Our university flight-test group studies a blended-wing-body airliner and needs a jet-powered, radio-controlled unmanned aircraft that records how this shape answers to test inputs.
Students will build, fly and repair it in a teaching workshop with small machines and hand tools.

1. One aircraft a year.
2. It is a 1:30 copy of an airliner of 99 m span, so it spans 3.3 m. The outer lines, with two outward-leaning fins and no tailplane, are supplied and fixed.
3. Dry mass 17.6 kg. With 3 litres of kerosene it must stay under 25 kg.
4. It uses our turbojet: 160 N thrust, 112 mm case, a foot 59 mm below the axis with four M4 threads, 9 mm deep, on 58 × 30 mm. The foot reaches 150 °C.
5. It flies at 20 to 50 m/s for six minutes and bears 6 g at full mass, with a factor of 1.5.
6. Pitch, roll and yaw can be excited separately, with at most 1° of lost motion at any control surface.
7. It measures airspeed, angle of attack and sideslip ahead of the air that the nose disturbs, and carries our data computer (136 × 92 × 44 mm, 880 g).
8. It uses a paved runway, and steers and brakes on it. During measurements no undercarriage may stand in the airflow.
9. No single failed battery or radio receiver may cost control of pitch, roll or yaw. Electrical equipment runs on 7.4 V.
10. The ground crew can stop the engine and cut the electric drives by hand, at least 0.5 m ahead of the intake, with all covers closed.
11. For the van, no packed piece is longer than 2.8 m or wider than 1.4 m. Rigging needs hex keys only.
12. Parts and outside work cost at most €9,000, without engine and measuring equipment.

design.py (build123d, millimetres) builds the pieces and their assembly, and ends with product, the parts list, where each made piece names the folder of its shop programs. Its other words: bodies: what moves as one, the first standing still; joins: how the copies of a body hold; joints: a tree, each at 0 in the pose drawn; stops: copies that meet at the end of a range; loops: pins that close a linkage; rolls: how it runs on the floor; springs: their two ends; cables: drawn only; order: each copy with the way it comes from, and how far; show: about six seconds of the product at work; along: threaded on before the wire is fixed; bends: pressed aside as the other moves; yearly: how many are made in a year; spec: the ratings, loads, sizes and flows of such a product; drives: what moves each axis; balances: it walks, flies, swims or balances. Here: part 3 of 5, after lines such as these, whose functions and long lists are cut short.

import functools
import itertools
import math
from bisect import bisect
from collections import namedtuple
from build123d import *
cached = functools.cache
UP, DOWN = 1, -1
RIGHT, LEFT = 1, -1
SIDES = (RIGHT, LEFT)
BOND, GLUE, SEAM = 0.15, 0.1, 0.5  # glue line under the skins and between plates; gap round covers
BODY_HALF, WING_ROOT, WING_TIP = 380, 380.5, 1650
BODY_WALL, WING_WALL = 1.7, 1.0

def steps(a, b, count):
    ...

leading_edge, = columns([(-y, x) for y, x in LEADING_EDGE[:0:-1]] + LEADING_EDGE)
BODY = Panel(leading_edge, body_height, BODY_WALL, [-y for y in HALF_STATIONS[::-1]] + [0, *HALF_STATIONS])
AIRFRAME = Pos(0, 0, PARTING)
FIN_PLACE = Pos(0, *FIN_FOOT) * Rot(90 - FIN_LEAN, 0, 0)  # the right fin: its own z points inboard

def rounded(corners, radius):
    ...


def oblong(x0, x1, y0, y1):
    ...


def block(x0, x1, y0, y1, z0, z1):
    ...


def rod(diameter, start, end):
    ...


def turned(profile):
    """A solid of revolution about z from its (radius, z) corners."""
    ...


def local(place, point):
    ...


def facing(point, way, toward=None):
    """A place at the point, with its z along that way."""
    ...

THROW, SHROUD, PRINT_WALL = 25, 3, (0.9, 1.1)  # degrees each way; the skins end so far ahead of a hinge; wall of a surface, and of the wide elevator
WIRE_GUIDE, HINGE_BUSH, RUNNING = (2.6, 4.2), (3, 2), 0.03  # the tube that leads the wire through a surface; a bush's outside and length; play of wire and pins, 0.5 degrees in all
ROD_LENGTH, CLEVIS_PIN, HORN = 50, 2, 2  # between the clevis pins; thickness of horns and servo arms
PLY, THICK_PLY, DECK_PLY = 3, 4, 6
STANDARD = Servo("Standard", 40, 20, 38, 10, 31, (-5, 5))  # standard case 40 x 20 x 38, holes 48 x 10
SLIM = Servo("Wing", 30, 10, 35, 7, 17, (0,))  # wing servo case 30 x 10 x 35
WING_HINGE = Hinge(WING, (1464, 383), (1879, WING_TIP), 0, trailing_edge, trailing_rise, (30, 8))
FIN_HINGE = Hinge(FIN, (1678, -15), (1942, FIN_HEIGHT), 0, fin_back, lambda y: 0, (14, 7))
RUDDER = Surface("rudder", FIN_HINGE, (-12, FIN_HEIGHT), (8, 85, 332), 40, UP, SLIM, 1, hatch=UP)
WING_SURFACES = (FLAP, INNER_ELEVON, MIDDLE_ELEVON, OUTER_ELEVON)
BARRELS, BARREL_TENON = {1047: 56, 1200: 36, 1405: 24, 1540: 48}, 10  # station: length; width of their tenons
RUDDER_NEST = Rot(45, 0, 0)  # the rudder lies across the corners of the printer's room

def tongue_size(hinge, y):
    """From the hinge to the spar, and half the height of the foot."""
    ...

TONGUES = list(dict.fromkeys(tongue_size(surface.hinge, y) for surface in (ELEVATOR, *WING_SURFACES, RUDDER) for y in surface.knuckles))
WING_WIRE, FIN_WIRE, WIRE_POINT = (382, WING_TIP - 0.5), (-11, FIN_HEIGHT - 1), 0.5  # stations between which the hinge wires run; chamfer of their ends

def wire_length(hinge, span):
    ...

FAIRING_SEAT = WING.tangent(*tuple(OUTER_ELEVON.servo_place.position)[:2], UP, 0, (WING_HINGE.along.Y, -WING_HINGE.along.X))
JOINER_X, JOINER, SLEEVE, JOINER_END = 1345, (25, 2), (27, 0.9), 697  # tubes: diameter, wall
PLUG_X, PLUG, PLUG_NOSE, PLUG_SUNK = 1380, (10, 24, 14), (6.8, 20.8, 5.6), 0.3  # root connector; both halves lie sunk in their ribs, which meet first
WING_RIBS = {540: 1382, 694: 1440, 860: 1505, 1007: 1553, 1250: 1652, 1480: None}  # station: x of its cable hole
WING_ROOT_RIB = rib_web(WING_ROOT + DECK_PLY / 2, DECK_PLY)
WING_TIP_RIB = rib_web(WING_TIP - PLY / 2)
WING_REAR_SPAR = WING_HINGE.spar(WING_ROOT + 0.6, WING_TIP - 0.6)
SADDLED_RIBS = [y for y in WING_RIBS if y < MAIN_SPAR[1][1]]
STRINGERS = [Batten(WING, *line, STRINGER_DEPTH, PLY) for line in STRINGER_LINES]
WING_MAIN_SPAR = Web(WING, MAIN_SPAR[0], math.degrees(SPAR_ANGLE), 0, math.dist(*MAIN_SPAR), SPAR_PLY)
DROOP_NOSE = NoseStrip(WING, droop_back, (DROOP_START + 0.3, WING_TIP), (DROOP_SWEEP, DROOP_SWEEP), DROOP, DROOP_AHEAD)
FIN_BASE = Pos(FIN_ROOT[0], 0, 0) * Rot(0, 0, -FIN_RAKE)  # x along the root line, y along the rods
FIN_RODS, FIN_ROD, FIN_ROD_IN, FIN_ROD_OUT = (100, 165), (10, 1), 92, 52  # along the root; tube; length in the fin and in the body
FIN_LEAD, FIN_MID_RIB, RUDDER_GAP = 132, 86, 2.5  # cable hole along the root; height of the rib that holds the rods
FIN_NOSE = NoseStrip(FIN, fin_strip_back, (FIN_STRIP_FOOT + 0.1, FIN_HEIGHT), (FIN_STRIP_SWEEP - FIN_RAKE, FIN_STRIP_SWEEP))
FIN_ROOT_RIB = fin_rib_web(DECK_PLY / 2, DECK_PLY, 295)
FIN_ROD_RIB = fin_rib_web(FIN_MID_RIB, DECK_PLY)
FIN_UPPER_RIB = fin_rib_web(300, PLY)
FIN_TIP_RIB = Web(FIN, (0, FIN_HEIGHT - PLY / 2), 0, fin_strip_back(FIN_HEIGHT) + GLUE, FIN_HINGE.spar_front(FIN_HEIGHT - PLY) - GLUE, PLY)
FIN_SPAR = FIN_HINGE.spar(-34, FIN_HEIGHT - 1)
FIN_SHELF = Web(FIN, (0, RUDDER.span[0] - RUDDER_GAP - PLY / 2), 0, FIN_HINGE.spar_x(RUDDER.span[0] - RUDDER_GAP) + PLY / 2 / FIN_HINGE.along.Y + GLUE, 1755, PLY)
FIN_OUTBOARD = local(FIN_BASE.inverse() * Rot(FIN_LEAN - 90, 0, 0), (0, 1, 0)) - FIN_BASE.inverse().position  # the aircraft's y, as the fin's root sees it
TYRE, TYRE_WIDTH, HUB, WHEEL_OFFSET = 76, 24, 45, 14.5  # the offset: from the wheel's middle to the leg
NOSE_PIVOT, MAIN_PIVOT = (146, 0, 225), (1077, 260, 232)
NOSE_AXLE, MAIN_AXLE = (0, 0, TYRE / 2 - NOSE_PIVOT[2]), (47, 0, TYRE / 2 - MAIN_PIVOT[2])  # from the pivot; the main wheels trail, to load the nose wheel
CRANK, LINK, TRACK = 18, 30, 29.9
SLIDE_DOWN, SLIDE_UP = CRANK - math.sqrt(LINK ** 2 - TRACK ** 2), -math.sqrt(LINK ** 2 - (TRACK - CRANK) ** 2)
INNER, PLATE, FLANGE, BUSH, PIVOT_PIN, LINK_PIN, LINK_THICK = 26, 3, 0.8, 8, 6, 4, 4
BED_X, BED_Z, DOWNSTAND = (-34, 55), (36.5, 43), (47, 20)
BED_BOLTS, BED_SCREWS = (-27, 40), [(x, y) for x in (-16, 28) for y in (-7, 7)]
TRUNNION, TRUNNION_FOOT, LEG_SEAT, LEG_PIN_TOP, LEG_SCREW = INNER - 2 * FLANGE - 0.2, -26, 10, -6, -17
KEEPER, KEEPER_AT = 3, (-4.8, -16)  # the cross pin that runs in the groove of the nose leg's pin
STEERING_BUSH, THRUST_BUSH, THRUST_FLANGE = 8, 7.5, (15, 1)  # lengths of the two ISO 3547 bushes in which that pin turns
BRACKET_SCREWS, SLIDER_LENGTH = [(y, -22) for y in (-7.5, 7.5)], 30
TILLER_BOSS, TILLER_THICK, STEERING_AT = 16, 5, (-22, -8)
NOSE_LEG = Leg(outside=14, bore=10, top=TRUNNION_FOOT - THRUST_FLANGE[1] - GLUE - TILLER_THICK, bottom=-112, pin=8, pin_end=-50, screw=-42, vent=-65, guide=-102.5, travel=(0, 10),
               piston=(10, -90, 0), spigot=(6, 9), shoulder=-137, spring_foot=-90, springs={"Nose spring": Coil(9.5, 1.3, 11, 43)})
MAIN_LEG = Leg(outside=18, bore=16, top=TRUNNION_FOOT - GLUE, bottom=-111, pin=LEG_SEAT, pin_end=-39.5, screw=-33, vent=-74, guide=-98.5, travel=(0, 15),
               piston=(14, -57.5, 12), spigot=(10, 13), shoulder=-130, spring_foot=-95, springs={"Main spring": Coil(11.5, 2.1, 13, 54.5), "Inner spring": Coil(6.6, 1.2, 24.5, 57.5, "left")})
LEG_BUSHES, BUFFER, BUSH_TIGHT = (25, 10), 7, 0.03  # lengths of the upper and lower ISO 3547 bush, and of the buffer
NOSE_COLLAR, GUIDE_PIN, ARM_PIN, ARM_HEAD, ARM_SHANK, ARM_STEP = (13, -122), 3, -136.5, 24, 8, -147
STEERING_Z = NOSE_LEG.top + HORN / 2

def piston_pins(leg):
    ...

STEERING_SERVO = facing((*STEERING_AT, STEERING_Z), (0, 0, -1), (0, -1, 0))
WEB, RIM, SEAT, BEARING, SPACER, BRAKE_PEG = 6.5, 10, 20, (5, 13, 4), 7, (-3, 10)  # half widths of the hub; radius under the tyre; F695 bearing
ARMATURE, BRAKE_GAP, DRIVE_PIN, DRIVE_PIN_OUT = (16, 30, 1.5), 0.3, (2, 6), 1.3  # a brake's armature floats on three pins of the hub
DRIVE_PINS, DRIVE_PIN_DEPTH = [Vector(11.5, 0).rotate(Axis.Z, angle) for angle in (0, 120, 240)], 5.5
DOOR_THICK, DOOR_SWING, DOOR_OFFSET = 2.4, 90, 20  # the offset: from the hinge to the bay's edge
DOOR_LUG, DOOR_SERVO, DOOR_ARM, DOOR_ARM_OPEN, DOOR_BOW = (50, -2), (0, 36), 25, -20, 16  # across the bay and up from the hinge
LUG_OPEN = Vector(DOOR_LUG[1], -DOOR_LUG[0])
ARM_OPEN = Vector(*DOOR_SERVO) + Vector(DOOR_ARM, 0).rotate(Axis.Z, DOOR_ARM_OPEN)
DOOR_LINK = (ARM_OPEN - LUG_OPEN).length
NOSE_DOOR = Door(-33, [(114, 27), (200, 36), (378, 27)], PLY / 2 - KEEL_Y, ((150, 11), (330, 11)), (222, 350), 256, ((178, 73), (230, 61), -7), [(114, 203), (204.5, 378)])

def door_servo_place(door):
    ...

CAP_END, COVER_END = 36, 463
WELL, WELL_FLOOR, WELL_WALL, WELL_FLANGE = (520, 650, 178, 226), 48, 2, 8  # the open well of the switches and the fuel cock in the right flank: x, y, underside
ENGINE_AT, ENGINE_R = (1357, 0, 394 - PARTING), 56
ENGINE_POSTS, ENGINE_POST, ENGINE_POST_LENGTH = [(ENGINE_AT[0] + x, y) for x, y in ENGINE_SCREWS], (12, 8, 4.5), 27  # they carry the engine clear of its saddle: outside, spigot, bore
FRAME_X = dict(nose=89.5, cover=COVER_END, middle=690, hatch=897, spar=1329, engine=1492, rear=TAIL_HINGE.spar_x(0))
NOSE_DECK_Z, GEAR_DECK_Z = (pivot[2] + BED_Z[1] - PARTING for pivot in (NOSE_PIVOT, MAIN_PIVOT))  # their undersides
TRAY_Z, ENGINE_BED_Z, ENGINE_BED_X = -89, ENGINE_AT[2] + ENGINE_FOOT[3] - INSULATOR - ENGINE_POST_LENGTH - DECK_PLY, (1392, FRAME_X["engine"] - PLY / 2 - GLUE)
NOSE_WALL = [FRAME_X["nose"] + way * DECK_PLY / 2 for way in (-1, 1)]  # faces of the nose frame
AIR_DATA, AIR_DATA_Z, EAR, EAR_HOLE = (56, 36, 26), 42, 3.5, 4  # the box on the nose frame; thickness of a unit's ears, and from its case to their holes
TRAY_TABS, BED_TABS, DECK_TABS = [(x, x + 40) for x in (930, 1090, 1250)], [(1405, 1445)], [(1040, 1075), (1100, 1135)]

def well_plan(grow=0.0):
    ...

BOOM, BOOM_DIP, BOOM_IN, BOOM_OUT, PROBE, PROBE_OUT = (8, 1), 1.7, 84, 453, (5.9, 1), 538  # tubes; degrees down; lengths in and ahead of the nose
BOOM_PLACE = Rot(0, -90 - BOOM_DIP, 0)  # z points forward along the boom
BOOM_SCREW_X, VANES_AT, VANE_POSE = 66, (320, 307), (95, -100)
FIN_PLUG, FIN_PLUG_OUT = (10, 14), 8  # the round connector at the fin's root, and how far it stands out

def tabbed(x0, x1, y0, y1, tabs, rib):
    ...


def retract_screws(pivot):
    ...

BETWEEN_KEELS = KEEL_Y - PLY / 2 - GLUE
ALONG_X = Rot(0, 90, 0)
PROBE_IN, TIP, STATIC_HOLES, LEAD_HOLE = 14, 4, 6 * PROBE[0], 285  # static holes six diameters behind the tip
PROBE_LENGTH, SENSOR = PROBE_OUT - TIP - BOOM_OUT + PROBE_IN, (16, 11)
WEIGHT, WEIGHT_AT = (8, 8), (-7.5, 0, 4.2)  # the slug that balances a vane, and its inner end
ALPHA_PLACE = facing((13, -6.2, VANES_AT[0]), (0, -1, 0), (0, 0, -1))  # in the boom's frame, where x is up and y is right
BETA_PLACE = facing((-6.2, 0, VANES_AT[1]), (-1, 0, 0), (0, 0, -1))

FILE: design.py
@cached
def make_vane_hub():
    """In the boom's frame: a sleeve with a cup for each sensor."""
    with BuildPart() as hub:
        add([rod(12, (0, 0, VANES_AT[1] - 12), (0, 0, VANES_AT[0] + 8)), block(3, 12, -5.5, 1, VANES_AT[0] - 5, VANES_AT[0] + 5)])
        add([rod(SENSOR[0] + 2.6, (0, 0, -2), (0, 0, 7)).moved(place) for place in (ALPHA_PLACE, BETA_PLACE)])
        add([rod(SENSOR[0] + 0.2, (0, 0, 0), (0, 0, 12)).moved(place) for place in (ALPHA_PLACE, BETA_PLACE)], mode=Mode.SUBTRACT)
        add(rod(BOOM[0] + 0.2, (0, 0, 280), (0, 0, 350)), mode=Mode.SUBTRACT)
    return hub.part


@cached
def make_vane_sensor():
    r, height = SENSOR[0] / 2, SENSOR[1]
    return turned([(0, 0), (r, 0), (r, height), (1.55, height), (1.55, 2), (0, 2)])


@cached
def make_vane_shaft():
    with BuildPart() as shaft:
        add(rod(3, (0, 0, 2.1), (0, 0, SENSOR[1] + 7)))
        add(block(1, 2, -2, 2, SENSOR[1] + 0.5, 30), mode=Mode.SUBTRACT)
    return shaft.part


@cached
def make_vane():
    """A blade one chord behind its pivot, and a cup for the slug that balances it."""
    ahead = lambda length: Vector(WEIGHT_AT) - Vector(length, 0, 0)
    with BuildPart() as vane:
        add([rod(12, (-1.5, 0, 0), (-1.5, 0, 5)), rod(4, (0, 0, 2.5), (34, 0, 2.5)), rod(WEIGHT[0] + 2, ahead(-3), ahead(WEIGHT[1]))])
        add(rod(WEIGHT[0] + 0.2, ahead(0), ahead(WEIGHT[1])), mode=Mode.SUBTRACT)
        with BuildSketch(Plane.XZ):
            add(rounded([(24, 0.8), (58, 0), (58, 24), (42, 24)], 1.5))
        extrude(amount=0.7, both=True)
        with BuildSketch():
            Circle(1.55)
            add(oblong(1.05, 2, -2, 2), mode=Mode.SUBTRACT)
        extrude(amount=6, mode=Mode.SUBTRACT)
    return vane.part


# ---------------------------------------------------------------- equipment
# The centre of gravity lies at x 1044, 14% of the mean chord ahead of the neutral point (x 1188). The packs slide under their straps to trim it, and are charged in place.
PACK, PACK_X, PACK_Y, STRAP = (138, 25, 46), 192, (26.5, 51.7), (20, 1)  # a 2S 5 Ah hard case; strap width and thickness
TANK, TANK_X, TRAP, TRAP_X, TRAP_PORT = (180, 130, 138), 1008, (44, 96), 1136, 28
BOARD, BOARD_X, BOARD_HOLES, BOARD_LIFT = (152, 64, 1.6), 425, [(x, y) for x in (-71, 71) for y in (-27, 27)], 6
CHANNELS, SERVO_HEADER, HEADER_PITCH, RADIO_HEADER, PACK_PLUG = 8, (6, -24), 7.5, (28, -3), (10.5, 25.5)  # on the board's right half: middles of the plugs
RAIL_VOLTS, SERVO_AMPS = 7.4, {STANDARD: 3, SLIM: 1.5}  # stalled
OUTLETS = {RIGHT: (STANDARD, SLIM, STANDARD, SLIM, SLIM, SLIM, None, None), LEFT: (STANDARD, SLIM, STANDARD, SLIM, SLIM, SLIM, SLIM, None)}  # what each feeds; None: it gives only a signal
UNITS = {  # length, width, height; x and y on the nose deck or the tray; the ears are at the ends of the length, which lies along y
    "Logging computer": ((136, 92, 44), (338, 0)), "Telemetry modem": ((56, 40, 16), (425, -166)), "Gear sequencer": ((56, 40, 14), (425, 166)),
    "Inertial unit": ((50, 28, 22), (1304, -34)), "Engine controller": ((52, 34, 18), (1300, 36)),
    "Fuel pump": ((62, 30, 32), (1186, 26)), "Fuel filter": ((34, 14, 16), (1186, -44)), "Solenoid valve": ((30, 18, 22), (1254, 20)),
    "Fill valve": ((28, 16, 24), (1222, 34))}
WELL_UNITS = {"Main switch": ((30, 22, 20), (542, 580)), "Hand valve": ((28, 16, 24), (625,))}  # the same, and the x of each; they hang under the well's floor
WELL_Y = (WELL[2] + WELL[3]) / 2
RECEIVER, RECEIVER_AT, ANTENNA_AT, CABLE_SLOT_X = (48, 30, 14), (335, 116), (492, 35), 284


def unit_size(name):
    return {**UNITS, **WELL_UNITS}[name][0]


def unit_places(name):
    return [(x, WELL_Y) for x in WELL_UNITS[name][1]] if name in WELL_UNITS else [UNITS[name][1]]


def unit_screws(name):
    return [(x, y + way * (unit_size(name)[0] / 2 + EAR_HOLE)) for x, y in unit_places(name) for way in SIDES]


@cached
def make_switch_well():
    """Bonded under an opening in the upper shell, 700 ahead of the intake: it is reached with the gear up or down and all covers on."""
    x0, x1, y0, y1 = WELL
    around, screws = ((x0 - 12, x1 + 12), (y0 - 12, y1 + 12)), [at for name in WELL_UNITS for at in unit_screws(name)]
    with BuildPart() as well:
        extrude(well_plan(WELL_FLANGE).moved(Pos(0, 0, WELL_FLOOR)), amount=70)
        add(BODY.room(UP, BODY_WALL + BOND + 1.6, *around), mode=Mode.SUBTRACT)
        extrude(well_plan(WELL_WALL).moved(Pos(0, 0, WELL_FLOOR)), amount=70)
        extrude(well_plan().moved(Pos(0, 0, WELL_FLOOR + WELL_WALL)), amount=70, mode=Mode.SUBTRACT)
        add(BODY.room(UP, BODY_WALL + BOND, *around), mode=Mode.INTERSECT)
        add([rod(6, (*at, WELL_FLOOR), (*at, WELL_FLOOR + 8.5)) for at in screws])
        add([rod(1.7, (*at, WELL_FLOOR), (*at, WELL_FLOOR + 7)) for at in screws], mode=Mode.SUBTRACT)
        add([rod(13, (*at, WELL_FLOOR), (*at, WELL_FLOOR + 5)) for name in WELL_UNITS for at in unit_places(name)], mode=Mode.SUBTRACT)
    return well.part


def pilot_holes(on_nose_deck):
    with BuildSketch() as sketch:
        with Locations(*[at for name, (_, (x, _)) in UNITS.items() if (x < COVER_END) == on_nose_deck for at in unit_screws(name)]):
            Circle(0.8)
    return sketch.sketch


def strap_slots(x, ys):
    with BuildSketch() as sketch:
        with Locations(*[(x, y) for y in ys]):
            SlotOverall(STRAP[0] + 6, 4.4)
    return sketch.sketch


PACK_PAIR = (PACK_Y[0] - PACK[1] / 2, PACK_Y[1] + PACK[1] / 2)
PACK_STRAP_X, TANK_STRAP_X = 222, (TANK_X - 45, TANK_X + 45)


@cached
def make_nose_deck():
    x0, x1 = NOSE_WALL[1] + GLUE, COVER_END - PLY / 2 - GLUE

    def half_width(x):
        low, high = 0, 300
        for _ in range(17):
            y = (low + high) / 2
            inside = x > leading_edge(y) + 7 and BODY.z(x, y, DOWN, BODY_WALL + BOND) < NOSE_DECK_Z
            low, high = (y, high) if inside else (low, y)
        return low
    right = [(x, half_width(x)) for x in steps(x0, x1, 14)]
    left = [(x, -y) for x, y in right]
    with BuildPart() as deck:
        with BuildSketch():
            with BuildLine():
                Spline(*right)
                Spline(*left)
                Line(right[0], left[0])
                Line(right[-1], left[-1])
            make_face()
            add([pilot_holes(True), strap_slots(PACK_STRAP_X, [side * y for side in SIDES for y in (PACK_PAIR[0] - 1, PACK_PAIR[1] + 1)])], mode=Mode.SUBTRACT)
            with Locations(*retract_screws(NOSE_PIVOT)):
                Circle(2.25, mode=Mode.SUBTRACT)
            with Locations(*[(BOARD_X + y, x) for x, y in BOARD_HOLES]):
                Circle(1.05, mode=Mode.SUBTRACT)
            with Locations((420, 104), (420, -104), (262, 110), (262, -110)):
                Circle(17, mode=Mode.SUBTRACT)
            with Locations((CABLE_SLOT_X, 0)):
                SlotOverall(110, 11, rotation=90, mode=Mode.SUBTRACT)
        extrude(amount=DECK_PLY / 2, both=True)
    return deck.part


@cached
def make_tray():
    with BuildPart() as tray:
        with BuildSketch():
            add(tabbed(FRAME_X["hatch"] + 3, FRAME_X["spar"] - 5, -BETWEEN_KEELS, BETWEEN_KEELS, TRAY_TABS, PLY))
            add([pilot_holes(False), *(strap_slots(x, [side * (TANK[1] / 2 + 1) for side in SIDES]) for x in TANK_STRAP_X)], mode=Mode.SUBTRACT)
            with Locations(*[(TRAP_X + way * (TRAP[0] / 2 + 1), 0) for way in SIDES]):
                SlotOverall(STRAP[0] + 6, 4.4, rotation=90, mode=Mode.SUBTRACT)
            with Locations((TANK_X, 0)):
                RectangleRounded(140, 92, 14, mode=Mode.SUBTRACT)
            with Locations((1244, -40)):
                RectangleRounded(64, 38, 12, mode=Mode.SUBTRACT)
        extrude(amount=DECK_PLY / 2, both=True)
    return tray.part


@cached
def make_case(length, width, height, radius=2):
    with BuildPart() as case:
        Box(length, width, height, align=(Align.CENTER, Align.CENTER, Align.MIN))
        fillet(case.edges(), radius)
    return case.part


@cached
def make_eared_case(length, width, height, radius=2):
    with BuildPart() as case:
        add([make_case(length, width, height, radius), block(-length / 2 - 7.5, length / 2 + 7.5, -4, 4, 0, EAR)])
        add([rod(2.6, (way * (length / 2 + EAR_HOLE), 0, -1), (way * (length / 2 + EAR_HOLE), 0, EAR)) for way in SIDES], mode=Mode.SUBTRACT)
    return case.part


@cached
def make_unit(name):
    """A bought box or valve body with two screw ears; those in the fuel line have two nipples on top."""
    length, width, height = unit_size(name)
    wet = name in ("Fuel pump", "Fuel filter", "Hand valve", "Solenoid valve", "Fill valve")
    with BuildPart() as unit:
        add(make_eared_case(length, width, height, width / 2 - 1 if wet else 2))
        if wet:
            add([rod(4, (x, 0, height - 8), (x, 0, height + 6)) for x in (-length / 4, length / 4)])
        if name == "Hand valve":
            add([rod(8, (0, 0, 1), (0, 0, -10)), block(-6, 6, -1.5, 1.5, -26, -9)])  # its winged handle stands in the well
        if name == "Fill valve":
            add(rod(7, (0, 0, height - 2), (0, 0, height + 8)))  # the coupling for the fuel can's hose
        if name == "Main switch":
            add([rod(8, (0, 0, 1), (0, 0, -10)), rod(4, (0, 0, -9), (0, 3, -26))])  # its toggle stands in the well
    return unit.part


@cached
def make_tank():
    length, width, height = TANK
    with BuildPart() as tank:
        add(make_case(*TANK, 22))
        add(rod(30, (length / 2 - 4, 0, height - 42), (length / 2 + 8, 0, height - 42)))
        add([rod(5, (length / 2, y, height - 42), (length / 2 + 16, y, height - 42)) for y in (-7, 7)])
        add(make_case(length - 2.4, width - 2.4, height - 2.4, 20.8).moved(Pos(0, 0, 1.2)), mode=Mode.SUBTRACT)
        add([rod(3.5, (length / 2 - 6, y, height - 42), (length / 2 + 17, y, height - 42)) for y in (-7, 7)], mode=Mode.SUBTRACT)
    return tank.part


@cached
def make_air_trap():
    width, length = TRAP
    with BuildPart() as trap:
        add(make_case(length, width, width, 10))
        add([rod(5, (x, 0, width - 2), (x, 0, width + 8)) for x in (-TRAP_PORT, TRAP_PORT)])
        add(make_case(length - 2, width - 2, width - 2, 9).moved(Pos(0, 0, 1)), mode=Mode.SUBTRACT)
        add([rod(3.5, (x, 0, width - 5), (x, 0, width + 9)) for x in (-TRAP_PORT, TRAP_PORT)], mode=Mode.SUBTRACT)
    return trap.part


@cached
def make_vent_nipple():
    return turned([(1.7, -1.5), (6, -1.5), (6, 0), (2.8, 0), (2.8, 4), (2.3, 4), (2.3, 12), (1.7, 12)])


@cached
def make_grommet():
    return turned([(2.4, -3.2), (4.8, -3.2), (5.2, -2.1), (4.1, -2.1), (4.1, 0), (5.5, 0), (5.5, 1), (2.4, 1)])


@cached
def make_strap(width, height, radius, under):
    """A closed loop round a load of that section and the plate under it; the loop's axis is x."""
    with BuildPart() as strap:
        with BuildSketch(Plane.YZ):
            for grow, mode in ((STRAP[1], Mode.ADD), (0.03, Mode.SUBTRACT)):
                with BuildSketch(mode=mode) as loop:
                    add(oblong(-width / 2 - grow, width / 2 + grow, -under - grow, height + grow))
                    fillet(loop.vertices().group_by(Axis.Y)[-1], radius + grow)
        extrude(amount=STRAP[0] / 2, both=True)
    return strap.part


@cached
def make_power_board():
    """Two packs through diodes to two servo buses, with a resettable fuse for each outlet and each receiver."""
    with BuildPart() as board:
        with BuildSketch():
            Rectangle(*BOARD[:2])
            with Locations(*BOARD_HOLES):
                Circle(1.6, mode=Mode.SUBTRACT)
        extrude(amount=BOARD[2])
    return board.part


def plug_nose(play):
    """Two bevelled edges key it."""
    width, height, depth = PLUG_NOSE
    with BuildPart() as nose:
        Box(width + play, height + play, depth + 2 * play, align=(Align.CENTER, Align.CENTER, Align.MAX))
        chamfer(nose.edges().filter_by(Axis.Z).group_by(Axis.X)[-1], 2)
    return nose.part


@cached
def make_root_plug():
    with BuildPart() as plug:
        Box(*PLUG, align=(Align.CENTER, Align.CENTER, Align.MIN))
        add(plug_nose(0))
    return plug.part


@cached
def make_root_socket():
    with BuildPart() as socket:
        Box(*PLUG, align=(Align.CENTER, Align.CENTER, Align.MAX))
        add(plug_nose(0.3), mode=Mode.SUBTRACT)
    return socket.part


# ---------------------------------------------------------------- standard parts
HEADS = {("ISO4762", 3): (5.5, 3), ("ISO4762", 4): (7, 4), ("ISO7380", 3): (5.7, 1.65), ("ISO7380", 5): (9.5, 2.75), ("TAPPING", 2.2): (4.2, 1.83), ("TAPPING", 2.9): (5.5, 2.41)}


def hexagon(across, z0, z1):
    with BuildPart() as prism:
        with BuildSketch(Plane.XY.offset(z0)):
            RegularPolygon(across / 2, 6, major_radius=False)
        extrude(amount=z1 - z0)
    return prism.part


@cached
def make_screw(kind, d, length):
    (across, high), r = HEADS[kind, d], d / 2
    head = {"ISO4762": [(1, 0.9), (0.9, 1)], "ISO7380": [(1, 0.15), (0.9, 0.4), (0.7, 0.72), (0.4, 1)], "TAPPING": [(1, 0.58), (0.88, 0.82), (0.66, 1)]}[kind]
    point = [(0.1 * d, -length), (r, 0.8 * d - length)] if kind == "TAPPING" else [(0.38 * d, -length), (r, 0.12 * d - length)]
    with BuildPart() as screw:
        add(turned([(0, -length), *point, (r, 0), (across / 2, 0), *((a * across / 2, h * high) for a, h in head), (0, high)]))
        if kind == "TAPPING":
            add([block(-a, a, -b, b, 0.5 * high, high + 1) for a, b in ((0.5 * d, 0.12 * d), (0.12 * d, 0.5 * d))], mode=Mode.SUBTRACT)
        else:
            add(hexagon((0.78 if kind == "ISO4762" else 0.62) * d, 0.45 * high, high + 1), mode=Mode.SUBTRACT)
    return screw.part


@cached
def make_set_screw(d, length):
    with BuildPart() as screw:
        add(turned([(0, -length), (0.38 * d, -length), (d / 2, 0.12 * d - length), (d / 2, 0), (0, 0)]))
        add(hexagon(d / 2, -0.4 * d, 1), mode=Mode.SUBTRACT)
    return screw.part


@cached
def make_dowel(d, length):
    r, c = d / 2, 0.08 * d
    return turned([(0, 0), (r - c, 0), (r, c), (r, length - c), (r - c, length), (0, length)])


@cached
def make_nut(d, across, high):
    with BuildPart() as nut:
        add(hexagon(across, 0, high))
        add(rod(d, (0, 0, -1), (0, 0, high + 1)), mode=Mode.SUBTRACT)
    return nut.part


@cached
def make_insert():
    return turned([(2, -6), (2.5, -6), (2.5, 0), (2, 0)])


# ---------------------------------------------------------------- where each copy stands, what holds it, and when it goes in
PLACES, BODIES = {}, {"airframe": []}
JOINS, JOINTS, LOOPS, DRIVES, SPRINGS, STOPS, BENDS, CABLES, GROUPS, WHEELS = ([] for _ in range(10))
HAND = {RIGHT: "Right", LEFT: "Left"}
X, Y, Z = (1, 0, 0), (0, 1, 0), (0, 0, 1)
HERE = Location()
ACROSS = Rot(-90, 0, 0)  # turns z to y


class Station:
    """A frame on the right side, or its mirror image on the left. Pieces, joints and steps are given in it."""

    def __init__(self, place, side=RIGHT):
        self.place, self.side = place, side

    def __mul__(self, place):
        return Station(self.place * place, self.side)

    def point(self, p=(0, 0, 0)):
        at = local(self.place, p)
        return [at.X, self.side * at.Y, at.Z]

    def way(self, v):
        return [b - a for a, b in zip(self.point(), self.point(v))]

    def put(self, piece, body="airframe", flat=False):
        """On the left a flat piece is turned over; any other is symmetric about its own xz, or is the mirrored piece."""
        PLACES.setdefault(piece, []).append(facing(self.point(), self.way((0, 0, self.side if flat else 1)), self.way(X)))
        BODIES.setdefault(body, []).append(f"{piece}-{len(PLACES[piece])}")
        return BODIES[body][-1]

    def step(self, copies, come_from, travel, *further):
        """Further moves, in the aircraft's frame, lead out from among what is there."""
        put = {"put": copies if isinstance(copies, list) else [copies]}
        return {**put, "path": [self.way(Vector(come_from) * travel), *further]} if further else {**put, "from": self.way(come_from), "travel": travel}

    def joint(self, name, kind, on, moves, axis, **more):
        JOINTS.append({"name": name, "type": kind, "on": on, "moves": moves, "at": self.point(), "axis": [v * (self.side if kind == "hinge" else 1) for v in self.way(axis)], **more})

    def loop(self, first, second, axis):
        LOOPS.append({"between": [first, second], "at": self.point(), "axis": self.way(axis)})


HULL = Station(AIRFRAME)


def join(how, piece, *others):
    JOINS.extend([piece, other, how] for other in others)


def lock(piece, *screws):
    join("glue", piece, *screws)


def group(name, first, *steps_after):
    GROUPS.append({"group": name, "steps": [{"put": [first]}, *steps_after]})
    return "@" + name


def drive(joint, fixed, moving, rated, peak, speed, **more):
    DRIVES.append({"joint": joint, "by": [fixed, moving], "rated": rated, "peak": peak, "speed": speed, **more})


def fit_servo(at, servo, body, arm_body, arm_angle, kind=None):
    """A servo screwed to its mount; gives the case, the arm and the steps."""
    kind = kind or servo.name
    case, arm = at.put(f"{kind} servo", body), (at * Rot(0, 0, arm_angle)).put(f"{kind} servo arm", arm_body)
    screws = [(at * Pos(x, y, servo.lug_at + servo.lug)).put("Small screw", body) for x, y in servo.holes]
    plug = (at * Pos(*servo.lead)).put("Servo plug", body)
    join("press", case, plug)
    at.joint(arm_body, "hinge", body, arm_body, Z)
    return case, arm, [at.step([case, arm], Z, 50), at.step(screws, Z, 25), at.step(plug, (-1, 0, 0), 6)]


def fit_rod(at, length, piece, name, arm_body, driven, come_from=Y, flat=False, way_out=()):
    """A rod from the pin at this station to the pin so far along its x."""
    link = at.put(piece, name, flat)
    pins = [(at * Pos(x, 0, -3)).put("Clevis pin", name) for x in (0, length)]
    join("glue" if piece == "Door link" else "press", link, *pins)
    at.joint(name, "hinge", arm_body, name, Z)
    (at * Pos(length, 0, 0)).loop(name, driven, Z)
    return [at.step(link, come_from, 14), at.step(pins, Z, 8, *way_out)]

def fit_surface(panel, surface, piece, spar, skins, nest=HERE):
    """Hinge tongues, servo, surface and pushrod. Gives the knuckles' eyes, the steps before the skins close, that of the surface, and those of servo and rod."""
    name, hinge, servo, bay = f"{HAND[panel.side].lower()} {surface.name}", surface.hinge, surface.servo, panel * surface.servo_place
    frame, cover = bay.put(piece + " servo frame"), bay.put(piece + " servo cover")
    case, arm, fitting = fit_servo(bay, servo, "airframe", name + " servo", 90)
    closing = [panel.step(group(name + " servo cover", cover, *fitting), (0, 0, surface.hatch), 55), *((bay * at).step((bay * at).put("Small screw"), Z, 10) for at in surface.cover_screws())]
    tongues = [(panel * hinge.place(y)).put(f"Hinge tongue {TONGUES.index(tongue_size(hinge, y)) + 1}", flat=True) for y in surface.knuckles]
    eyes, knuckles, leaf = list(tongues), list(tongues), (panel * nest.inverse()).put(piece, name)
    for y in surface.barrels:
        at = panel * hinge.place(y)
        barrel, bush = at.put(f"Hinge barrel {list(BARRELS).index(y) + 1}"), (at * Pos(0, 0, BARRELS[y] / 2 - HINGE_BUSH[1])).put("Hinge bush")
        join("glue", barrel, bush)
        tongues.append(barrel)
        eyes.append(bush)
        knuckles.append(group(f"{name} barrel {y}", barrel, at.step(bush, Z, 5)))
    seats, eye = [panel * at for at in surface.bushes()], panel * surface.horn * Pos(0, servo.arm, -HORN / 2)
    bushes = [at.put("Hinge bush", name) for at in (*seats, eye)]
    join("glue", leaf, *bushes)
    leaf = group(name, leaf, *(at.step(bush, (0, 0, -1), 3, at.way((-35, 0, 0))) for at, bush in zip(seats, bushes)), eye.step(bushes[-1], Z, 5))
    join("glue", spar, frame, *tongues)
    join("glue", frame, *skins)
    horn = panel * surface.horn
    horn.joint(name, "hinge", "airframe", name, (0, 0, -surface.side), range=[-THROW, THROW])
    drive(name, case, arm, *((1.5, 2.4, 400) if servo is STANDARD else (0.6, 0.9, 500)))
    link = bay * Pos(0, servo.arm, 0) * Rot(0, 0, -math.degrees(math.asin(surface.drop / ROD_LENGTH)))
    inside = [horn.step(knuckles, X, 45), panel.step(frame, Z, 120)]
    return eyes, inside, horn.step(leaf, X, 45), closing + fit_rod(link, ROD_LENGTH, "Pushrod", name + " rod", name + " servo", name)


def fit_wire(panel, hinge, span, piece, tongues):
    at = panel * facing((hinge.x(span[0]), span[0], hinge.z), hinge.along)
    wire = at.put(piece)
    join("glue", wire, tongues[-1])  # one drop at its end, so that it can be drawn again
    return at.step(wire, Z, wire_length(hinge, span) + 10)


def build_wing(side):
    wing, hand = Station(AIRFRAME, side), HAND[side]
    skins = lower, upper = [wing.put(f"{hand} {face} wing skin") for face in ("lower", "upper")]
    root, tip, main, rear = ((wing * web.place).put(piece, flat=True) for web, piece in (
        (WING_ROOT_RIB, "Wing root rib"), (WING_TIP_RIB, "Wing tip rib"), (WING_MAIN_SPAR, "Wing main spar"), (WING_REAR_SPAR, "Wing rear spar")))
    ribs = [(wing * Pos(0, y, 0) * Rot(90, 0, 0)).put(f"Wing rib {k}", flat=True) for k, y in enumerate(WING_RIBS, 1)]
    caps = [wing.put(f"{hand} {face} spar cap") for face in ("lower", "upper")]
    stringers = [(wing * web.place).put(f"Wing stringer {k}", flat=True) for k, web in enumerate(STRINGERS, 1)]
    on_skin = {face: [copy for copy, web in zip(stringers, STRINGERS) if web.face == face] for face in (DOWN, UP)}
    tape, socket = wing.put(f"{hand} wing seam tape"), wing.put(f"{hand} pin socket")
    sleeve = (wing * Pos(JOINER_X, WING_ROOT, 0) * ACROSS).put("Wing sleeve")
    cap = (wing * Pos(JOINER_X, JOINER_END + GLUE + PLY / 2, 0) * ACROSS).put("Sleeve cap")
    plug = (wing * Pos(PLUG_X, WING_ROOT + PLUG_SUNK, 0) * ACROSS).put("Root plug")
    nose = (wing * DROOP_NOSE.place).put(f"{hand} droop nose")
    for skin, spar_cap, face in zip(skins, caps, (DOWN, UP)):
        join("glue", skin, root, tip, rear, nose, tape, spar_cap, *on_skin[face], *ribs)
        join("glue", spar_cap, main, *ribs[:len(SADDLED_RIBS)])
    join("glue", lower, upper)
    join("glue", root, main, sleeve, socket, plug)
    join("glue", upper, socket)
    join("glue", sleeve, *ribs[:2])
    join("glue", ribs[1], cap)
    join("glue", main, *ribs[:len(SADDLED_RIBS)])
    join("glue", rear, root, *ribs)
    fitted = [fit_surface(wing, surface, f"{hand} {surface.name}", rear, skins) for surface in WING_SURFACES]
    seat = wing * FAIRING_SEAT
    fairing = seat.put("Rod fairing")
    join("glue", fairing, upper)
    wire = fit_wire(wing, WING_HINGE, WING_WIRE, "Wing hinge wire", [tongue for tongues, *_ in fitted for tongue in tongues])
    frame = group(f"{hand} wing frame", main, wing.step(ribs, Z, 140), wing.step(root, (0, -1, 0), 20), wing.step(rear, X, 20))
    return group(
        f"{hand} wing", lower, wing.step([tape, caps[0], *on_skin[DOWN]], Z, 140), wing.step(frame, Z, 140), wing.step(tip, Z, 140),
        wing.step([sleeve, plug], (0, -1, 0), 330), wing.step([cap, socket], Z, 80), *(step for _, inside, *_ in fitted for step in inside),
        wing.step([caps[1], *on_skin[UP]], Z, 70), wing.step(upper, Z, 90), (wing * DROOP_NOSE.place).step(nose, Z, 30),
        *(leaf for _, _, leaf, _ in fitted[::-1]), wire, *(step for *_, rods in fitted for step in rods), seat.step(fairing, Z, 25))


def build_fin(side):
    fin, hand = Station(FIN_PLACE, side), HAND[side]
    skins = outer, inner = [fin.put(f"{hand} {face} fin skin") for face in ("outer", "inner")]
    root, middle, upper, tip, shelf, spar = plates = [(fin * web.place).put(piece, flat=True) for web, piece in (
        (FIN_ROOT_RIB, "Fin root rib"), (FIN_ROD_RIB, "Fin rod rib"), (FIN_UPPER_RIB, "Fin upper rib"), (FIN_TIP_RIB, "Fin tip rib"), (FIN_SHELF, "Fin shelf"), (FIN_SPAR, "Fin spar"))]
    nose, base = (fin * FIN_NOSE.place).put("Fin nose"), fin * FIN_BASE
    rods = [(base * facing((u, -FIN_ROD_OUT, 0), Y, (FIN_OUTBOARD.X, 0, FIN_OUTBOARD.Z))).put("Fin rod") for u in FIN_RODS]
    foot, plug = Station(AIRFRAME, side).put(f"{hand} fin foot"), (base * Pos(FIN_LEAD, -FIN_PLUG_OUT, 0) * ACROSS).put("Rudder plug")
    for skin in skins:
        join("glue", skin, nose, *plates)
    join("glue", root, foot, plug, *rods)
    join("glue", middle, *rods)
    tongues, inside, leaf, link = fit_surface(fin, RUDDER, f"{hand} rudder", spar, skins, RUDDER_NEST)
    built = group(f"{hand} fin", outer, fin.step(root, Z, 40), fin.step(spar, Z, 40), *inside, fin.step([middle, upper, tip, shelf], Z, 40), base.step([*rods, plug], (0, -1, 0), 110),
                  fin.step(leaf["put"], Z, 40), fin.step(inner, Z, 40), (fin * FIN_NOSE.place).step(nose, Z, 30), base.step(foot, (0, -1, 0), 70), fit_wire(fin, FIN_HINGE, FIN_WIRE, "Fin hinge wire", tongues), *link)
    return base.step(built, Y, 90)


def build_retract(pivot, name, deck):
    """The retract unit under its deck. Gives the trunnion and the steps that start with the deck."""
    leg, slide, link_body = name + " trunnion", name + " slider", name + " lock link"
    bed, trunnion = pivot.put("Retract bed"), pivot.put("Trunnion", leg)
    plates = [(pivot * Pos(0, way * (INNER + PLATE) / 2, 0) * Rot(90, 0, 0)).put("Retract plate", flat=True) for way in SIDES]
    bushes = [(pivot * facing((0, way * INNER / 2, 0), (0, way, 0))).put("Pivot bush") for way in SIDES]
    outside, bolt_z = INNER / 2 + PLATE, sum(BED_Z) / 2
    bolts = [(pivot * Pos(x, outside, bolt_z) * ACROSS).put("Plate bolt") for x in BED_BOLTS]
    nuts = [(pivot * facing((x, -outside, bolt_z), (0, -1, 0))).put("Plate nut") for x in BED_BOLTS]
    axle, crank_pin = (pivot * Pos(0, -outside, 0) * ACROSS).put("Pivot pin", leg), (pivot * Pos(CRANK, -12, 0) * ACROSS).put("Crank pin", leg)
    knee = pivot * Pos(SLIDE_DOWN, 0, TRACK)
    slider, slide_pin = knee.put("Slider", slide), (knee * Pos(0, -outside, 0) * ACROSS).put("Slider pin", slide)
    link = (pivot * facing((SLIDE_DOWN, 0, TRACK), Y, (CRANK - SLIDE_DOWN, 0, -TRACK))).put("Lock link", link_body, flat=True)
    case, ram = (pivot * Pos(BED_X[1], 0, TRACK) * ALONG_X).put("Retract actuator"), (knee * Pos(SLIDER_LENGTH, 0, 0) * ALONG_X).put("Retract actuator rod", slide)
    washers = [(pivot * Pos(x, y, BED_Z[1] + DECK_PLY)).put("Deck washer") for x, y in BED_SCREWS]
    screws = [(pivot * Pos(x, y, BED_Z[1] + DECK_PLY + 0.8)).put("Deck screw") for x, y in BED_SCREWS]
    for plate, bush in zip(plates, bushes):
        join("press", plate, bush)
    for bolt, nut in zip(bolts, nuts):
        lock(nut, bolt)
    lock(bed, case, *screws)
    lock(slider, ram)
    join("press", trunnion, axle, crank_pin)
    join("press", slider, slide_pin)
    pivot.joint(name + " retract", "hinge", "airframe", leg, (0, -1, 0), range=[0, 90])
    knee.joint(slide, "slide", "airframe", slide, (-1, 0, 0), range=[0, SLIDE_DOWN - SLIDE_UP])
    knee.joint(link_body, "hinge", slide, link_body, Y)
    (pivot * Pos(CRANK, 0, 0)).loop(link_body, leg, Y)
    drive(name + " retract", case, ram, 2.5, 5, 25, brake=True)
    works = group(name + " linkage", trunnion, pivot.step(link, Z, 15), pivot.step(crank_pin, Y, 30), pivot.step(slider, Z, 20), pivot.step([axle, slide_pin], Y, 40))
    cheeks = [group(f"{name} cheek {k}", plate, pivot.step(bush, (0, -way, 0), 8)) for k, (plate, bush, way) in enumerate(zip(plates, bushes, SIDES), 1)]
    unit = group(name + " retract unit", works, pivot.step(cheeks[0], Y, 12), pivot.step(cheeks[1], (0, -1, 0), 12), pivot.step(bed, Z, 30), pivot.step(bolts, Y, 40),
                 pivot.step(nuts, (0, -1, 0), 8), pivot.step([case, ram], X, 25))
    return trunnion, [pivot.step(unit, (0, 0, -1), 20), pivot.step(washers, Z, 8), pivot.step(screws, Z, 16)]


def build_leg(pivot, name, leg, body):
    """Strut, spring and piston. Gives the leg pin, the piston, the piston's body and the steps that start with the pin."""
    kind, lower = "Nose" if leg is NOSE_LEG else "Main", name + " piston"
    pin, strut, piston = pivot.put(f"{kind} leg pin", body), pivot.put(f"{kind} strut", body), pivot.put(f"{kind} piston", lower)
    springs = [(pivot * Pos(0, 0, leg.spring_foot)).put(piece, body) for piece in leg.springs]
    screw = (pivot * Pos(leg.flat + 4, 0, leg.screw) * ALONG_X).put("Strut set screw", body)
    guide = (pivot * Pos(0, -leg.outside / 2, leg.guide) * ACROSS).put(f"{kind} guide pin", lower)
    join("press", piston, guide)
    lock(strut, screw)
    (pivot * Pos(0, 0, leg.guide)).joint(name + " spring", "slide", body, lower, Z, range=list(leg.travel))
    SPRINGS.extend({"copy": spring, "from": [body, pivot.point((0, 0, leg.roof))], "to": [lower, pivot.point((0, 0, leg.spring_foot))]} for spring in springs)
    STOPS.extend({"joint": name + " spring", "at": end, "between": [guide, strut]} for end in leg.travel)
    below, lining, slider = (0, 0, -1), [], piston
    if leg is MAIN_LEG:
        bushes = [(pivot * Pos(0, 0, z)).put(piece, body) for piece, z in (("Upper leg bush", leg.roof - 0.6 - LEG_BUSHES[0]), ("Lower leg bush", leg.bottom))]
        buffer = (pivot * Pos(0, 0, leg.shoulder)).put("Leg buffer", lower)
        join("press", strut, *bushes)
        join("press", piston, buffer)
        BENDS.extend([buffer, other] for other in (strut, bushes[1]))
        lining, slider = [pivot.step(bush, below, 75) for bush in bushes], group(lower, piston, pivot.step(buffer, below, 25))
    return pin, piston, lower, [pivot.step(strut, below, 25), pivot.step(screw, X, 8), *lining, pivot.step(springs, below, 80), pivot.step(slider, below, 60), pivot.step(guide, Y, 20)]


def build_wheel(at, name, carrier, leg_end, braked):
    """The wheel about z, which points away from the leg. Gives its steps."""
    body, inside = name + " wheel", (0, 0, -1)
    hub, tyre = at.put("Wheel hub", body), at.put("Tyre", body)
    seats = [at * Rot(90 - 90 * way, 0, 0) * Pos(0, 0, SPACER / 2) for way in SIDES]
    rings = [[seat.put("Wheel bearing outer", body), seat.put("Wheel bearing inner", carrier)] for seat in seats]
    middle, spacer = ((at * Pos(0, 0, z)).put("Wheel spacer", carrier) for z in (-SPACER / 2, -WHEEL_OFFSET))
    shim, axle = (at * Pos(0, 0, SPACER / 2 + BEARING[2])).put("Axle shim", carrier), (at * Pos(0, 0, SPACER / 2 + BEARING[2] + 0.5)).put("Axle", carrier)
    join("press", hub, *(outer for outer, _ in rings))
    join("glue", hub, tyre)
    lock(leg_end, axle)  # class 10.9, drawn tight on the steel spacers
    at.joint(body, "hinge", carrier, body, [0, 0, at.way(Z)[1] * -at.side])
    WHEELS.append([body, tyre])
    fitting, brake = [at.step(tyre, Z, 30), at.step(rings[0], Z, 10), at.step(middle, inside, 16), at.step(rings[1], inside, 10)], []
    if braked:
        floating = at * Pos(0, 0, -WEB - ARMATURE[2])
        disc, magnet = floating.put("Brake disc", name + " armature"), (at * Pos(0, 0, -WHEEL_OFFSET) * Rot(0, 0, -math.degrees(math.atan2(*BRAKE_PEG[::-1])))).put("Brake magnet", carrier)
        pins = [(at * Pos(place.X, place.Y, -WEB - DRIVE_PIN_OUT)).put("Brake pin", body) for place in DRIVE_PINS]
        join("press", hub, *pins)
        join("glue", magnet, leg_end)  # its peg takes the torque
        floating.joint(name + " brake", "slide", body, name + " armature", inside, range=[0, BRAKE_GAP], holds_by="load")  # the magnet draws it on; unpowered it runs free
        STOPS.extend({"joint": name + " brake", "at": end, "between": [disc, other]} for end, other in ((0, hub), (BRAKE_GAP, magnet)))
        fitting += [at.step(pins, inside, 10), at.step(disc, inside, 10)]
        brake = [at.step(magnet, Z, 12)]
    return [*brake, at.step(spacer, Z, 12), at.step(group(body, hub, *fitting), Z, 30), at.step(shim, Z, 8), at.step(axle, Z, 35)]


def build_nose_gear(deck):
    pivot, below = Station(Pos(*NOSE_PIVOT)), (0, 0, -1)
    trunnion, mounting = build_retract(pivot, "nose", deck)
    pin, piston, lower, leg_steps = build_leg(pivot, "nose", NOSE_LEG, "nose leg")
    tiller, clamp = (pivot * Pos(0, 0, NOSE_LEG.top)).put("Tiller", "nose leg"), (pivot * Pos(NOSE_LEG.flat + 4, 0, NOSE_LEG.top + TILLER_THICK / 2) * ALONG_X).put("Tiller set screw", "nose leg")
    keeper = (pivot * Pos(KEEPER_AT[0], -12, KEEPER_AT[1]) * ACROSS).put("Keeper pin", "nose trunnion")
    bushes = [(pivot * Pos(0, 0, z)).put(piece, "nose trunnion") for piece, z in (("Steering bush", LEG_PIN_TOP + 0.4 - STEERING_BUSH), ("Thrust bush", TRUNNION_FOOT - THRUST_FLANGE[1]))]
    fork, fork_pin = pivot.put("Nose fork", lower), (pivot * Pos(0, -6, piston_pins(NOSE_LEG)[1][1]) * ACROSS).put("Fork pin", lower)
    bracket = pivot.put("Steering bracket", "nose trunnion")
    screws = [(pivot * facing((-12, y, z), (-1, 0, 0))).put("Bracket screw", "nose trunnion") for y, z in BRACKET_SCREWS]
    case, arm, fitting = fit_servo(pivot * STEERING_SERVO, SLIM, "nose trunnion", "steering servo", 180)
    join("press", fork, piston, fork_pin)
    join("press", trunnion, keeper, *bushes)
    lock(trunnion, *screws)
    lock(tiller, clamp)
    (pivot * Pos(0, 0, LEG_SCREW)).joint("steering", "hinge", "nose trunnion", "nose leg", Z, range=[-30, 30])
    drive("steering", case, arm, 0.6, 0.9, 500)
    link = pivot * facing((STEERING_AT[0], STEERING_AT[1] + SLIM.arm, STEERING_Z), below, (-STEERING_AT[0], -STEERING_AT[1], 0))
    leg = group("nose leg", pin, pivot.step(tiller, below, 25), pivot.step(clamp, X, 8), *leg_steps, pivot.step(fork, below, 15), pivot.step(fork_pin, (0, -1, 0), 16))
    built = group("nose deck", deck, *mounting, pivot.step(bracket, (-1, 0, 0), 20), pivot.step(screws, (-1, 0, 0), 14), *fitting,
                  *(pivot.step(bush, below, 25) for bush in bushes), pivot.step(leg, below, 25), pivot.step(keeper, (0, -1, 0), 26), *fit_rod(link, math.hypot(*STEERING_AT), "Steering link", "steering link", "steering servo", "nose leg", (0, -1, 0)))
    return built, build_wheel(pivot * facing(NOSE_AXLE, (0, -1, 0), X), "nose", lower, fork, False)


def build_main_gear(side, deck):
    pivot, name, below = Station(Pos(*MAIN_PIVOT), side), HAND[side].lower(), (0, 0, -1)
    trunnion, mounting = build_retract(pivot, name, deck)
    pin, piston, lower, leg_steps = build_leg(pivot, name, MAIN_LEG, name + " trunnion")
    keeper = (pivot * Pos(MAIN_LEG.flat + 5, 0, LEG_SCREW) * ALONG_X).put("Trunnion set screw", name + " trunnion")
    arm, arm_pin = pivot.put("Main arm", lower), (pivot * Pos(0, -ARM_HEAD / 2, ARM_PIN) * ACROSS).put("Arm pin", lower)
    join("press", arm, piston, arm_pin)
    lock(trunnion, keeper)
    leg = group(name + " leg", pin, *leg_steps, pivot.step(arm, below, 40), pivot.step(arm_pin, Y, 26))
    built = group(name + " gear deck", deck, *mounting, pivot.step(leg, below, 25), pivot.step(keeper, X, 8))
    return built, build_wheel(pivot * facing((MAIN_AXLE[0], ARM_SHANK / 2 + WHEEL_OFFSET, MAIN_AXLE[2]), Y, X), name, lower, arm, True)


def build_door(door, side, name, leaves, rib):
    """Gives the step of the carrier, and those of the door once the belly is closed."""
    at, body = Station(AIRFRAME * door.place, side), name + " door"
    opened = at * Rot(0, 0, -DOOR_SWING)
    carrier = at.put(f"{name.capitalize()} door carrier")
    case, arm, fitting = fit_servo(at * door_servo_place(door), SLIM, "airframe", body + " servo", -90 - DOOR_ARM_OPEN, "Door")
    panels = [opened.put(leaf, body) for leaf in leaves]
    hinges = [(opened * Pos(0, 0, door.s(x))).put("Door hinge", body, flat=True) for x in door.hinges]
    pins = [(at * Pos(0, 0, door.s(x) - 5)).put("Door pin") for x in door.hinges]
    strip = (opened * door.strip_place()).put("Nose door strip" if door is NOSE_DOOR else "Main door strip", body, flat=True)
    join("glue", carrier, rib)
    join("glue", carrier, *pins)
    join("glue", panels[-1], *hinges)
    join("glue", strip, *panels)
    (at * Pos(0, 0, door.s(door.link))).joint(body, "hinge", "airframe", body, Z, range=[0, DOOR_SWING], after={name + " retract": 90})
    drive(body, case, arm, 0.3, 0.5, 90)
    link = at * facing((ARM_OPEN.X, ARM_OPEN.Y, door.s(door.link)), (0, 0, -1), LUG_OPEN - ARM_OPEN)
    leaf = group(body, panels[-1], opened.step(hinges, Y, 10), opened.step(strip, Y, 10), *(opened.step(panel, (0, -1, 0), 10) for panel in panels[:-1]))
    down = at.way((0, -130, 0))
    hanging = [at.step(leaf, X, 27, at.way((0, -60, 0)), at.way((-60, 0, 0)), down), at.step(pins, Z, 12, at.way((34, 0, 0)), down),
               *fit_rod(link, DOOR_LINK, "Door link", body + " link", body + " servo", body, (0, -1, 0), True, (at.way((20, 0, 0)), down))]
    return at.step(group(body + " carrier", carrier, *fitting), X, 12), hanging


def fit_unit(name, height, way=UP):
    """Standing on a plate, or hanging under it."""
    out = (0, 0, way)
    units = [(HULL * facing((*at, height), out, Y)).put(name) for at in unit_places(name)]
    return [HULL.step(units, out, 60), HULL.step([(HULL * facing((*at, height + way * EAR), out, X)).put("Unit screw") for at in unit_screws(name)], out, 12)]


def fit_strap(at, piece, plate, *held):
    """Threaded through two slots and bonded under the plate."""
    strap = at.put(piece)
    join("glue", plate, strap)
    join("tie", strap, *held)
    return {"put": [strap], "in_place": "wound"}


def build_boom(insert):
    along = HULL * BOOM_PLACE
    boom, probe, tip = ((along * Pos(0, 0, z)).put(piece) for z, piece in ((-BOOM_IN, "Boom"), (BOOM_OUT - PROBE_IN, "Probe tube"), (PROBE_OUT - TIP, "Probe tip")))
    hub, stopper, fitting = along.put("Vane hub"), (along * Pos(0, 0, BOOM_OUT - PROBE_IN)).put("Probe stopper"), []
    join("glue", boom, probe, hub, stopper)
    join("glue", probe, tip)
    for name, place, angle in (("alpha vane", ALPHA_PLACE, VANE_POSE[0]), ("beta vane", BETA_PLACE, VANE_POSE[1])):
        at = along * place
        sensor, shaft = at.put("Vane sensor"), (at * Rot(0, 0, angle)).put("Vane shaft", name)
        seat = at * Rot(0, 0, angle) * Pos(0, 0, SENSOR[1] + 1.5)
        vane, weight = seat.put("Vane", name), (seat * facing(WEIGHT_AT, (-1, 0, 0))).put("Vane weight", name)
        join("glue", hub, sensor)
        join("glue", vane, shaft, weight)
        at.joint(name, "hinge", "airframe", name, Z, holds_by="load")
        fitting += [at.step([sensor, shaft], Z, 15), at.step(group(name, vane, seat.step(weight, (-1, 0, 0), 10)), Z, 10)]
    screw = (HULL * Pos(BOOM_SCREW_X, 0, BOOM_SCREW_X * math.tan(math.radians(BOOM_DIP)) + BOOM[0] / 2 + 8.05)).put("Boom set screw")
    lock(insert, screw)
    return [along.step(group("boom", boom, along.step(hub, Z, 170), along.step(stopper, Z, 25), along.step(probe, Z, 20), along.step(tip, Z, 10), *fitting), Z, 100), HULL.step(screw, Z, 14)]


def build_engine():
    at = HULL * Pos(*ENGINE_AT)
    case, cover, starter, rotor = at.put("Engine case"), at.put("Engine front cover"), at.put("Engine starter"), at.put("Engine rotor", "rotor")
    screws = [(HULL * facing((x, y, ENGINE_BED_Z - 1), (0, 0, -1))).put("Engine screw") for x, y in ENGINE_POSTS]
    lock(case, *screws)
    (at * Pos(130, 0, 0)).joint("turbine", "hinge", "airframe", "rotor", X)
    drive("turbine", case, rotor, 0.05, 0.1, 750000)  # the starter's torque; from idle to 125000 rpm the gas turns the rotor
    return [HULL.step([case, cover, starter, rotor], Z, 40), HULL.step(screws, (0, 0, -1), 160)]
